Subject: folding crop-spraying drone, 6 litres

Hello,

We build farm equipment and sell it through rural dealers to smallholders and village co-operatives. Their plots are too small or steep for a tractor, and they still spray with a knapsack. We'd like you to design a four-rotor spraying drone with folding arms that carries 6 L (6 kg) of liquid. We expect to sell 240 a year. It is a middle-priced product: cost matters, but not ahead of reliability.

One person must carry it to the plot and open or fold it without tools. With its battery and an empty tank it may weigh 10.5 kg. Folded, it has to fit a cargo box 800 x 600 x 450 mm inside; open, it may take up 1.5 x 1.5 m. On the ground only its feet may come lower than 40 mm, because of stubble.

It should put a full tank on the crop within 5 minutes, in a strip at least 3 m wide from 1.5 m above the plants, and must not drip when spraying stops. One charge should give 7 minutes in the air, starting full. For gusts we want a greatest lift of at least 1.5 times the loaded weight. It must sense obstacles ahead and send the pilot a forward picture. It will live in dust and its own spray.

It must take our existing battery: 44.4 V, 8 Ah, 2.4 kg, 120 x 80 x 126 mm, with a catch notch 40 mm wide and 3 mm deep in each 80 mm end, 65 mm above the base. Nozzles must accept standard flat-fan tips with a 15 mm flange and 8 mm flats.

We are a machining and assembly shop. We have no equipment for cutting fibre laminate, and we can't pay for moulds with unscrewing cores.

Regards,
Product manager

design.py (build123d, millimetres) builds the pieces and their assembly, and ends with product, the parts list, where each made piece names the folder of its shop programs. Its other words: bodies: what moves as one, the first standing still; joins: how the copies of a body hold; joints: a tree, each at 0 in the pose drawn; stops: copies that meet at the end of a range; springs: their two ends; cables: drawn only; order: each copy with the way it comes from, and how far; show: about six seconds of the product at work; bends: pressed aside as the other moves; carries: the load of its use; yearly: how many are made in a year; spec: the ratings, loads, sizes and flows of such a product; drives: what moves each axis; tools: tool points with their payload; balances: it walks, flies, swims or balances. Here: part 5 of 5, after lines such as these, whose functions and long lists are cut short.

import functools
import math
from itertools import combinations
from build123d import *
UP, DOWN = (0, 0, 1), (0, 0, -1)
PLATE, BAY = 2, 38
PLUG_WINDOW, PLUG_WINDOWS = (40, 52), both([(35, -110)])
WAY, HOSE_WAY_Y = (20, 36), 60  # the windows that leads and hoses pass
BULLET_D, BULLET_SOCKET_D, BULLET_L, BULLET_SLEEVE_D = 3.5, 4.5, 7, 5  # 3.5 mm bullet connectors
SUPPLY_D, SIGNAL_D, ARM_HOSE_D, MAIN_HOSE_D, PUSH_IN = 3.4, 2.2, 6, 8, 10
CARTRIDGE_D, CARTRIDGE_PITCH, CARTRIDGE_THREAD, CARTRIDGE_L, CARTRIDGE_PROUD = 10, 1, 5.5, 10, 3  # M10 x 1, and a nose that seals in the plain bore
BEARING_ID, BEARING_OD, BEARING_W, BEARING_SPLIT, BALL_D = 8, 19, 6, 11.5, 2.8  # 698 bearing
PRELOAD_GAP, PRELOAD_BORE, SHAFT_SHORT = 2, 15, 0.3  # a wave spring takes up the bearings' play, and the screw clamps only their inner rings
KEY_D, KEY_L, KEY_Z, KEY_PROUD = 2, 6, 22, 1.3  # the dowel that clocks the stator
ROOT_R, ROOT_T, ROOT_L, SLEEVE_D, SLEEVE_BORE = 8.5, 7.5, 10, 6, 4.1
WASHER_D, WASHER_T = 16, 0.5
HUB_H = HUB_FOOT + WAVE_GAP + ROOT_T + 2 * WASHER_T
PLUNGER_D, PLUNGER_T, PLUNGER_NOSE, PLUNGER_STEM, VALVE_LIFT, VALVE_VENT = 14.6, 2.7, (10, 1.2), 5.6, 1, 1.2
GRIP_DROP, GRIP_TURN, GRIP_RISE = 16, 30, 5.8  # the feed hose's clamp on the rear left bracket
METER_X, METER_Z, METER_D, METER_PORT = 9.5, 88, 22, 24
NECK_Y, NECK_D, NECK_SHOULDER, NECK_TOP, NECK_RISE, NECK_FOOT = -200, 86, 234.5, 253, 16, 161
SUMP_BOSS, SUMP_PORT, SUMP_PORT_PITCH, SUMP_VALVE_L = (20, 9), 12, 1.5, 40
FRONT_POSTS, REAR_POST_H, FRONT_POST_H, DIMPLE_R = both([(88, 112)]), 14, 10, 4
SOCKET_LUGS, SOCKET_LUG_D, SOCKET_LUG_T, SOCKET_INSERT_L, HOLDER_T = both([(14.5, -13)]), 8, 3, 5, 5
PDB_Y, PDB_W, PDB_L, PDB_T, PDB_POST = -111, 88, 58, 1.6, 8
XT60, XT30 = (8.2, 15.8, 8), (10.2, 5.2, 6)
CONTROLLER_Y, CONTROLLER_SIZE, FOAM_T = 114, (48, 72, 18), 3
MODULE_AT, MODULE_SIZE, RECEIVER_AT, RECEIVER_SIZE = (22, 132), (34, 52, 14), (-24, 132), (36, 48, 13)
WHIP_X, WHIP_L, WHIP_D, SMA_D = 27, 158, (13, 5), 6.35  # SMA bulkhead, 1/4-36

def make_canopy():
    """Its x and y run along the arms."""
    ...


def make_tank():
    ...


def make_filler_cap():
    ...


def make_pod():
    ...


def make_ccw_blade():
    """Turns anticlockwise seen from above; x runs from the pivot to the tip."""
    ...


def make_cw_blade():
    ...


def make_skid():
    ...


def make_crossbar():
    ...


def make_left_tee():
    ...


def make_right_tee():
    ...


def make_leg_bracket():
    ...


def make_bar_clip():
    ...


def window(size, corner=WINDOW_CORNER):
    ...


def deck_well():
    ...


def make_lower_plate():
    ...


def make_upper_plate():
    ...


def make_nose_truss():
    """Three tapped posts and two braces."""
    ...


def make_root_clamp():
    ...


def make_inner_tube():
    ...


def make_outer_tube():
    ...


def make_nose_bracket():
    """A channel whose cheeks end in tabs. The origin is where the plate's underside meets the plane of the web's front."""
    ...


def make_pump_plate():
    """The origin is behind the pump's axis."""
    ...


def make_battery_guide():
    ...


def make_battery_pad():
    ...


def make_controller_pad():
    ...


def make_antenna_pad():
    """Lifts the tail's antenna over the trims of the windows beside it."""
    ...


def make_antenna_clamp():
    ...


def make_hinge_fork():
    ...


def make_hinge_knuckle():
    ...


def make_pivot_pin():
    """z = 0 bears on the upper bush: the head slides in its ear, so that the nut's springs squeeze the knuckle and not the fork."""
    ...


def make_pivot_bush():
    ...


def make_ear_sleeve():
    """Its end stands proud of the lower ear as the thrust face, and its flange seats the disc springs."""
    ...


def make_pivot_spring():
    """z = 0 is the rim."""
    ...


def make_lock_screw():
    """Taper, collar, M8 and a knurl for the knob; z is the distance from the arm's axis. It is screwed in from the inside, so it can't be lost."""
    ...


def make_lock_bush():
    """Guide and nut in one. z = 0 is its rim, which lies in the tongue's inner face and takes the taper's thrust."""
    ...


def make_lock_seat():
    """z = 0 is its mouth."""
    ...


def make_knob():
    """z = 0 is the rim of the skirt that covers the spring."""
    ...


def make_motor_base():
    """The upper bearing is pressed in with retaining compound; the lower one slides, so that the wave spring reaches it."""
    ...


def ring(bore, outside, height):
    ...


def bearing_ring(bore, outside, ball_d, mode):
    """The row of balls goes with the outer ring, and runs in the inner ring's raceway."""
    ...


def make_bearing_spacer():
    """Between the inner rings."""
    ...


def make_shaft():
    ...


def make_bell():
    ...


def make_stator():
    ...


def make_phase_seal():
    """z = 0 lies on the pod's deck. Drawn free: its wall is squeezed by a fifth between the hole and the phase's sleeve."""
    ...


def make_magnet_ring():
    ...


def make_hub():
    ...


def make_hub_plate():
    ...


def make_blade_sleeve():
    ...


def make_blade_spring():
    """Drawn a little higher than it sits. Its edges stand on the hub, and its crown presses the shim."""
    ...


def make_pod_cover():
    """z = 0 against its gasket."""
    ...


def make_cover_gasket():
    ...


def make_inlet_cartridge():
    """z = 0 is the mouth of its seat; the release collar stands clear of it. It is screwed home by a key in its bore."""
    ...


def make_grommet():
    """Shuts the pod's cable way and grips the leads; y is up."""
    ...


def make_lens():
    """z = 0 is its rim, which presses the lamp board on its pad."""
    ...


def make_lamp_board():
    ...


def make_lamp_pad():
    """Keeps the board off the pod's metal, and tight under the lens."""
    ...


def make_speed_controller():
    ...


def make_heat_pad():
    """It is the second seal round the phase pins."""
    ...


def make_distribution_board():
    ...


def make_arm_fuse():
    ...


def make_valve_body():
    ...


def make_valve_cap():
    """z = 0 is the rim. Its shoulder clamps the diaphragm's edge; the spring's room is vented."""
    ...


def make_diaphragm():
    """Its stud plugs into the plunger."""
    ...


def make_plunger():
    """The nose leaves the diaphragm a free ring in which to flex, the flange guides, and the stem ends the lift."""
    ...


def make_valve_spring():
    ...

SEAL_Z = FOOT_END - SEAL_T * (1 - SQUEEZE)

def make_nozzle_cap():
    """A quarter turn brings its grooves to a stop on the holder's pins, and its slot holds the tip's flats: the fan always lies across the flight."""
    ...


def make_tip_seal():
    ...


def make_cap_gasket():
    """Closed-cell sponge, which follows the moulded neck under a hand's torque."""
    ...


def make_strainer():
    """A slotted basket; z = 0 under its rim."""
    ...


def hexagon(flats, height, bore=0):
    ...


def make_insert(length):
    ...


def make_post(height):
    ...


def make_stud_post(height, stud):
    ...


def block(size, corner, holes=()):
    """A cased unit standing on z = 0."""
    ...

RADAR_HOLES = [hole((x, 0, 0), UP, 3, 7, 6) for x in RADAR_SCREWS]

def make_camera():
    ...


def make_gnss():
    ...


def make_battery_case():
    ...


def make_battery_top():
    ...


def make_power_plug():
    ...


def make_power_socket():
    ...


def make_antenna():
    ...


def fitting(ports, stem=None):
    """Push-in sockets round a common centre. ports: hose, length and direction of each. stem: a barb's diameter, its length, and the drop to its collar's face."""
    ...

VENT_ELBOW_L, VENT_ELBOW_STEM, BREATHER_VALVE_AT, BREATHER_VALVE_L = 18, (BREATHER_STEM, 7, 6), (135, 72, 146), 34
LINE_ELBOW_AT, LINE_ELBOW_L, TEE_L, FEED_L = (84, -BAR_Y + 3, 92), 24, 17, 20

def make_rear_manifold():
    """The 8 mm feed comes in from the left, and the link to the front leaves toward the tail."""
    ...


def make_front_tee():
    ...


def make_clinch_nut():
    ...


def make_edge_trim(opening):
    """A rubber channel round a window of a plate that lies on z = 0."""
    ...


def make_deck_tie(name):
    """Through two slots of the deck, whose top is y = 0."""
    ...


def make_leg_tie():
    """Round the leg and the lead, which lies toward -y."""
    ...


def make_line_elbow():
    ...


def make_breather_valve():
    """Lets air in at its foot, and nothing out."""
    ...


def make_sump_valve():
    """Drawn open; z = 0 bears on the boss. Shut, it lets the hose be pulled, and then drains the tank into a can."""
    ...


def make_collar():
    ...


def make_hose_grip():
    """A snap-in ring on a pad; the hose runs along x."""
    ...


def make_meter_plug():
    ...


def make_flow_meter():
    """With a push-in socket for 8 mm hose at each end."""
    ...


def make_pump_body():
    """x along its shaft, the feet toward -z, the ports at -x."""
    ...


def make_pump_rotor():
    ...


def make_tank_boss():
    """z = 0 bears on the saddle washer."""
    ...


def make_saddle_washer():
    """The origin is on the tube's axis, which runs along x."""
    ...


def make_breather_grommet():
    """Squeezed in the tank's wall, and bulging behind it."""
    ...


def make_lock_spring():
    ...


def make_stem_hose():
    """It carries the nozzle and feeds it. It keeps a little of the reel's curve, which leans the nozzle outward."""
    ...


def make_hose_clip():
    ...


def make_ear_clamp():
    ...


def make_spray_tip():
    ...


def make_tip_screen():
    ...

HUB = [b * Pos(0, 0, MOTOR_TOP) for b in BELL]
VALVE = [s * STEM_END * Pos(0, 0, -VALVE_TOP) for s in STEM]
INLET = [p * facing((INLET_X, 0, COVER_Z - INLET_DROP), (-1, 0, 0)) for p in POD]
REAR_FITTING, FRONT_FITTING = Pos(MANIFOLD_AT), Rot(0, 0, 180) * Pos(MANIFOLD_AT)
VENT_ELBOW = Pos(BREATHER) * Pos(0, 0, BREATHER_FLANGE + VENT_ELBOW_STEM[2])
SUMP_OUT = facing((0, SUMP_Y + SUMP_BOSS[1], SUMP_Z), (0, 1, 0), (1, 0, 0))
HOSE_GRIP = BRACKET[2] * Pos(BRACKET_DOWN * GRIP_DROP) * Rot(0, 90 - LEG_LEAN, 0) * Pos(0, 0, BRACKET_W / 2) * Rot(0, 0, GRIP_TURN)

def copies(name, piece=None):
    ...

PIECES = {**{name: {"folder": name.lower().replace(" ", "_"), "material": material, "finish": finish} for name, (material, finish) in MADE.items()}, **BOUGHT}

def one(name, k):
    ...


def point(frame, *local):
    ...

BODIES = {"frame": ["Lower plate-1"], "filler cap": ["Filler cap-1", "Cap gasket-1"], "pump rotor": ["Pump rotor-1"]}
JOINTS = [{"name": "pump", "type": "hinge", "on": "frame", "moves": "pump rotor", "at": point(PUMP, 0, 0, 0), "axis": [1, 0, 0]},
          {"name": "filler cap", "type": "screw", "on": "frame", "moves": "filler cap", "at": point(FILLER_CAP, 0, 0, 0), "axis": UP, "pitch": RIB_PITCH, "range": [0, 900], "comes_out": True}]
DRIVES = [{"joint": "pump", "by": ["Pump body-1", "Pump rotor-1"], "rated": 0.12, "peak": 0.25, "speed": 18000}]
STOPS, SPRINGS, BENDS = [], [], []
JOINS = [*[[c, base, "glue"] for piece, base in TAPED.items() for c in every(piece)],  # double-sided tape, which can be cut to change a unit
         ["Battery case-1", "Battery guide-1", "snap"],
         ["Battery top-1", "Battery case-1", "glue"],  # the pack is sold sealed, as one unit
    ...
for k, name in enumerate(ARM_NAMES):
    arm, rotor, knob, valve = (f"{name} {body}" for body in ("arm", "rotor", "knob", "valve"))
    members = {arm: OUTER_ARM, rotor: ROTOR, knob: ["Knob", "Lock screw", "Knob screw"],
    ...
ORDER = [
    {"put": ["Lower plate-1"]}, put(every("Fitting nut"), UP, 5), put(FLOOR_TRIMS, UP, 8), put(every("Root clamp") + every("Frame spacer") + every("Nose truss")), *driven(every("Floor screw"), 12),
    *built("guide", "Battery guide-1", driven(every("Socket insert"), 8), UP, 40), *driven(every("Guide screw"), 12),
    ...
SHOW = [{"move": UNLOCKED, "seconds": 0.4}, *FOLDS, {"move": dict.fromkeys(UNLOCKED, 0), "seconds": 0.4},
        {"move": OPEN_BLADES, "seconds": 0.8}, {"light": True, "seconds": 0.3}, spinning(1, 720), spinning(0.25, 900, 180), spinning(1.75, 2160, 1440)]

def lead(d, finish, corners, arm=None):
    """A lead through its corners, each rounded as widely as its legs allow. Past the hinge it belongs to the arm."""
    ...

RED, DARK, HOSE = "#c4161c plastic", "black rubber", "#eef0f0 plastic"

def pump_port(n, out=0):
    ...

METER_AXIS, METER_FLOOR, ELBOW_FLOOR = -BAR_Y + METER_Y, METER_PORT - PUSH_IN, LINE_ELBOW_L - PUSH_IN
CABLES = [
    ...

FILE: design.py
    lead(MAIN_HOSE_D, HOSE, [pump_port(1, -PUSH_IN), pump_port(1, 36), (100, 100, 86), (92, -70, 84), Vector(LINE_ELBOW_AT) + (0, LINE_ELBOW_L + 34, 0), Vector(LINE_ELBOW_AT) + (0, ELBOW_FLOOR, 0)]),
    lead(MAIN_HOSE_D, HOSE, [Vector(LINE_ELBOW_AT) - (ELBOW_FLOOR, 0, 0), Vector(LINE_ELBOW_AT) - (LINE_ELBOW_L + 8, 0, 0), (METER_X + METER_PORT + 5, METER_AXIS, METER_Z),
                             (METER_X + METER_FLOOR, METER_AXIS, METER_Z)]),
    lead(MAIN_HOSE_D, HOSE, [(METER_X - METER_FLOOR, METER_AXIS, METER_Z), (-38, METER_AXIS, METER_Z), (-78, -157, 108), (-86, -153, 140), point(HOSE_GRIP, 37, 0, GRIP_RISE),
                             point(HOSE_GRIP, -18, 0, GRIP_RISE), point(REAR_FITTING, -68, 0, 0), point(REAR_FITTING, PUSH_IN - FEED_L, 0, 0)]),
    lead(ARM_HOSE_D, HOSE, [*[point(REAR_FITTING, x, y, 0) for x, y in ((0, PUSH_IN - TEE_L), (0, -38), (24, -40), (78, -38), (110, 2))],
                            *[point(FRONT_FITTING, x, y, 0) for x, y in ((-34, 52), (-39, 24), (-39, 0), (PUSH_IN - TEE_L, 0))]]),
    lead(ARM_HOSE_D, HOSE, [Vector(BREATHER_VALVE_AT) + (0, 0, BREATHER_VALVE_L - PUSH_IN), Vector(BREATHER_VALVE_AT) + (0, 0, BREATHER_VALVE_L + 24), point(VENT_ELBOW, 68, 0, 0),
                            point(VENT_ELBOW, VENT_ELBOW_L - PUSH_IN, 0, 0)]),
]

if __name__ == "__main__":
    assembly = Compound(children=[
        *copies("Lower plate", make_lower_plate()),  # Lower plate
        *copies("Upper plate", make_upper_plate()),  # Upper plate
        *copies("Root clamp", make_root_clamp()),  # Root clamp
        *copies("Pinch screw"),  # Pinch screw
        *copies("Key screw"),  # Key screw
        *copies("Frame spacer", make_post(BAY)),  # Frame spacer
        *copies("Nose truss", make_nose_truss()),  # Nose truss
        *copies("Floor screw"),  # Floor screw
        *copies("Deck screw"),  # Deck screw
        *copies("Way trim", make_edge_trim(window(WAY))),  # Way trim
        *copies("Plug window trim", make_edge_trim(window(PLUG_WINDOW))),  # Plug window trim
        *copies("Well trim", make_edge_trim(deck_well())),  # Well trim
        *copies("Loom tie", make_deck_tie("Loom tie")),  # Loom tie
        *copies("Pair tie", make_deck_tie("Pair tie")),  # Pair tie
        *copies("Main tie", make_deck_tie("Main tie")),  # Main tie
        *copies("Rear post", make_stud_post(REAR_POST_H, 8)),  # Rear post
        *copies("Front post", make_post(FRONT_POST_H)),  # Front post
        *copies("Post screw"),  # Post screw
        *copies("Canopy", make_canopy()),  # Canopy
        *copies("Canopy screw"),  # Canopy screw
        *copies("Battery guide", make_battery_guide()),  # Battery guide
        *copies("Guide screw"),  # Guide screw
        *copies("Battery pad", make_battery_pad()),  # Battery pad
        *copies("Battery case", make_battery_case()),  # Battery case
        *copies("Battery top", make_battery_top()),  # Battery top
        *copies("Power plug", make_power_plug()),  # Power plug
        *copies("Power socket", make_power_socket()),  # Power socket
        *copies("Socket insert", make_insert(SOCKET_INSERT_L)),  # Socket insert
        *copies("Socket screw"),  # Socket screw
        *copies("Board post", make_post(PDB_POST)),  # Board post
        *copies("Board post screw"),  # Board post screw
        *copies("Distribution board", make_distribution_board()),  # Distribution board
        *copies("Board screw"),  # Board screw
        *copies("Arm socket", block(XT60, 1.5)),  # Arm socket
        *copies("Arm plug", block(XT60, 1.5)),  # Arm plug
        *copies("Arm fuse", make_arm_fuse()),  # Arm fuse
        *copies("Service socket", block(XT30, 1.5)),  # Service socket
        *copies("Service plug", block(XT30, 1.5)),  # Service plug
        *copies("Power module", block(MODULE_SIZE, 3)),  # Power module
        *copies("Receiver", block(RECEIVER_SIZE, 3)),  # Receiver
        *copies("Controller pad", make_controller_pad()),  # Controller pad
        *copies("Flight controller", block(CONTROLLER_SIZE, 4)),  # Flight controller
        *copies("Satellite antenna", make_gnss()),  # Satellite antenna
        *copies("Antenna pad", make_antenna_pad()),  # Antenna pad
        *copies("Heading antenna", make_gnss()),  # Heading antenna
        *copies("Nose bracket", make_nose_bracket()),  # Nose bracket
        *copies("Nose screw"),  # Nose screw
        *copies("Nose nut"),  # Nose nut
        *copies("Radar", block((64, 44, 16), 6, RADAR_HOLES)),  # Radar
        *copies("Camera", make_camera()),  # Camera
        *copies("Sensor screw"),  # Sensor screw
        *copies("Antenna clamp", make_antenna_clamp()),  # Antenna clamp
        *copies("Antenna insert", make_insert(3)),  # Antenna insert
        *copies("Antenna screw"),  # Antenna screw
        *copies("Antenna", make_antenna()),  # Antenna
        *copies("Antenna nut", hexagon(8, 2, SMA_D)),  # Antenna nut
        *copies("Skid", make_skid()),  # Skid
        *copies("Leg bracket", make_leg_bracket()),  # Leg bracket
        *copies("Bracket screw"),  # Bracket screw
        *copies("Leg bolt"),  # Leg bolt
        *copies("Leg nut"),  # Leg nut
        *copies("Crossbar", make_crossbar()),  # Crossbar
        *copies("Left tee", make_left_tee()),  # Left tee
        *copies("Right tee", make_right_tee()),  # Right tee
        *copies("Tee bolt"),  # Tee bolt
        *copies("Tee nut"),  # Tee nut
        *copies("Tank", make_tank()),  # Tank
        *copies("Tank boss", make_tank_boss()),  # Tank boss
        *copies("Saddle washer", make_saddle_washer()),  # Saddle washer
        *copies("Tank screw"),  # Tank screw
        *copies("Strainer", make_strainer()),  # Strainer
        *copies("Cap gasket", make_cap_gasket()),  # Cap gasket
        *copies("Filler cap", make_filler_cap()),  # Filler cap
        *copies("Sump boss", ring(SUMP_PORT, *SUMP_BOSS)),  # Sump boss
        *copies("Sump valve", make_sump_valve()),  # Sump valve
        *copies("Breather grommet", make_breather_grommet()),  # Breather grommet
        *copies("Breather elbow", fitting([(ARM_HOSE_D, VENT_ELBOW_L, (1, 0, 0))], VENT_ELBOW_STEM)),  # Breather elbow
        *copies("Breather valve", make_breather_valve()),  # Breather valve
        *copies("Bar clip", make_bar_clip()),  # Bar clip
        *copies("Flow meter", make_flow_meter()),  # Flow meter
        *copies("Meter screw"),  # Meter screw
        *copies("Line elbow", make_line_elbow()),  # Line elbow
        *copies("Elbow collar", make_collar()),  # Elbow collar
        *copies("Hose grip", make_hose_grip()),  # Hose grip
        *copies("Leg tie", make_leg_tie()),  # Leg tie
        *copies("Rear manifold", make_rear_manifold()),  # Rear manifold
        *copies("Meter plug", make_meter_plug()),  # Meter plug
        *copies("Front tee", make_front_tee()),  # Front tee
        *copies("Fitting nut", make_clinch_nut()),  # Fitting nut
        *copies("Fitting screw"),  # Fitting screw
        *copies("Pump plate", make_pump_plate()),  # Pump plate
        *copies("Pump body", make_pump_body()),  # Pump body
        *copies("Pump rotor", make_pump_rotor()),  # Pump rotor
        *copies("Pump screw"),  # Pump screw
        *copies("Clip bolt"),  # Clip bolt
        *copies("Clip nut"),  # Clip nut
        *copies("Inner tube", make_inner_tube()),  # Inner tube
        *copies("Hinge fork", make_hinge_fork()),  # Hinge fork
        *copies("Lock seat", make_lock_seat()),  # Lock seat
        *copies("Fork lug screw"),  # Fork lug screw
        *copies("Fork side screw"),  # Fork side screw
        *copies("Ear sleeve", make_ear_sleeve()),  # Ear sleeve
        *copies("Pivot pin", make_pivot_pin()),  # Pivot pin
        *copies("Pivot nut"),  # Pivot nut
        *copies("Pivot bush", make_pivot_bush()),  # Pivot bush
        *copies("Pivot spring", make_pivot_spring()),  # Pivot spring
        *copies("Hinge knuckle", make_hinge_knuckle()),  # Hinge knuckle
        *copies("Knuckle lug screw"),  # Knuckle lug screw
        *copies("Knuckle side screw"),  # Knuckle side screw
        *copies("Knob", make_knob()),  # Knob
        *copies("Knob screw"),  # Knob screw

        *copies("Lock bush", make_lock_bush()),  # Lock bush
        *copies("Lock screw", make_lock_screw()),  # Lock screw
        *copies("Lock spring", make_lock_spring()),  # Lock spring
        *copies("Outer tube", make_outer_tube()),  # Outer tube
        *copies("Pod", make_pod()),  # Pod
        *copies("Neck screw"),  # Neck screw
        *copies("Pod key screw"),  # Pod key screw
        *copies("Grommet", make_grommet()),  # Grommet
        *copies("Heat pad", make_heat_pad()),  # Heat pad
        *copies("Speed controller", make_speed_controller()),  # Speed controller
        *copies("Phase socket", ring(BULLET_D, BULLET_SOCKET_D, BULLET_L)),  # Phase socket
        *copies("Controller screw"),  # Controller screw
        *copies("Lamp pad", make_lamp_pad()),  # Lamp pad
        *copies("Lamp board", make_lamp_board()),  # Lamp board
        *copies("Lens", make_lens()),  # Lens
        *copies("Pod cover", make_pod_cover()),  # Pod cover
        *copies("Cover gasket", make_cover_gasket()),  # Cover gasket
        *copies("Inlet cartridge", make_inlet_cartridge()),  # Inlet cartridge
        *copies("Cover screw"),  # Cover screw
        *copies("Motor base", make_motor_base()),  # Motor base
        *copies("Motor screw"),  # Motor screw
        *copies("Stator key", ring(0, KEY_D, KEY_L)),  # Stator key
        *copies("Stator", make_stator()),  # Stator
        *copies("Phase seal", make_phase_seal()),  # Phase seal
        *copies("Bearing outer ring", bearing_ring(BEARING_SPLIT + 0.6, BEARING_OD, BALL_D, Mode.ADD)),  # Bearing outer ring
        *copies("Bearing inner ring", bearing_ring(BEARING_ID, BEARING_SPLIT, BALL_D + 0.04, Mode.SUBTRACT)),  # Bearing inner ring
        *copies("Bearing spacer", make_bearing_spacer()),  # Bearing spacer
        *copies("Preload washer", ring(PRELOAD_BORE, BEARING_OD - 0.2, PRELOAD_GAP)),  # Preload washer
        *copies("Shaft", make_shaft()),  # Shaft
        *copies("Shaft washer", ring(5.3, 10, 1)),  # Shaft washer
        *copies("Shaft screw"),  # Shaft screw
        *copies("Bell", make_bell()),  # Bell
        *copies("Magnet ring", make_magnet_ring()),  # Magnet ring
        *copies("Hub", make_hub()),  # Hub
        *copies("Hub plate", make_hub_plate()),  # Hub plate
        *copies("Hub screw"),  # Hub screw
        *copies("Centre screw"),  # Centre screw
        *copies("Hub side screw"),  # Hub side screw
        *copies("Blade screw"),  # Blade screw
        *copies("Blade sleeve", make_blade_sleeve()),  # Blade sleeve
        *copies("Blade spring", make_blade_spring()),  # Blade spring
        *copies("Lower blade washer", ring(SLEEVE_D + 0.2, WASHER_D, WASHER_T)),  # Lower blade washer
        *copies("Upper blade washer", ring(SLEEVE_D + 0.2, WASHER_D, WASHER_T)),  # Upper blade washer
        *copies("Anticlockwise blade", make_ccw_blade()),  # Anticlockwise blade
        *copies("Clockwise blade", make_cw_blade()),  # Clockwise blade
        *copies("Stem hose", make_stem_hose()),  # Stem hose
        *copies("Ear clamp", make_ear_clamp()),  # Ear clamp
        *copies("Hose clip", make_hose_clip()),  # Hose clip
        *copies("Valve body", make_valve_body()),  # Valve body
        *copies("Diaphragm", make_diaphragm()),  # Diaphragm
        *copies("Plunger", make_plunger()),  # Plunger
        *copies("Valve spring", make_valve_spring()),  # Valve spring
        *copies("Valve cap", make_valve_cap()),  # Valve cap
        *copies("Tip screen", make_tip_screen()),  # Tip screen
        *copies("Tip seal", make_tip_seal()),  # Tip seal
        *copies("Spray tip", make_spray_tip()),  # Spray tip
        *copies("Nozzle cap", make_nozzle_cap()),  # Nozzle cap
    ])

product = {
    "name": "Folding 6 L spraying quadcopter",
    "yearly": 240,
    "pieces": PIECES,
    "bodies": BODIES,
    "joins": JOINS,
    "joints": JOINTS,
    "stops": STOPS,
    "springs": SPRINGS,
    "bends": BENDS,
    "drives": DRIVES,
    "balances": True,
    "tools": [{"on": "Tank-1", "at": [0, -10, 140], "payload_kg": 6}],
    "carries": [{"on": ["Tank-1"], "newtons": 60}],
    "cables": CABLES,
    "order": ORDER,
    "show": SHOW,
    "spec": {"grams": 9000, "volts": 44.4,
             "flows": [{"of": "water", "bar": 0.1, "in": [0, NECK_Y, NECK_TOP - 10], "out": point(SUMP_OUT, 0, 0, SUMP_VALVE_L - PUSH_IN - 2), "bore": 5},
                       {"of": "water", "bar": 3.5, "in": point(INLET[0], 0, 0, CARTRIDGE_PROUD - PUSH_IN - 1), "out": point(VALVE[0], 0, 0, SEAL_Z - 4), "bore": 1,
                        "open": {"front right valve": VALVE_LIFT}, "shut": {"front right valve": 0}},
                       {"of": "water", "bar": 3.5, "in": point(REAR_FITTING, PUSH_IN + 2 - FEED_L, 0, 0), "out": point(REAR_FITTING, TEE_L - PUSH_IN - 2, 0, 0), "bore": 3.5}],
             "loads": [*[{"on": one("Hub", k), "newtons": 66, "way": UP, "at": point(HUB[k], 0, 0, HUB_H)} for k in range(4)], {"in": "Valve body-1", "bar": 3.5},
                       {"in": "Pod cover-1", "bar": 3.5}]},
}
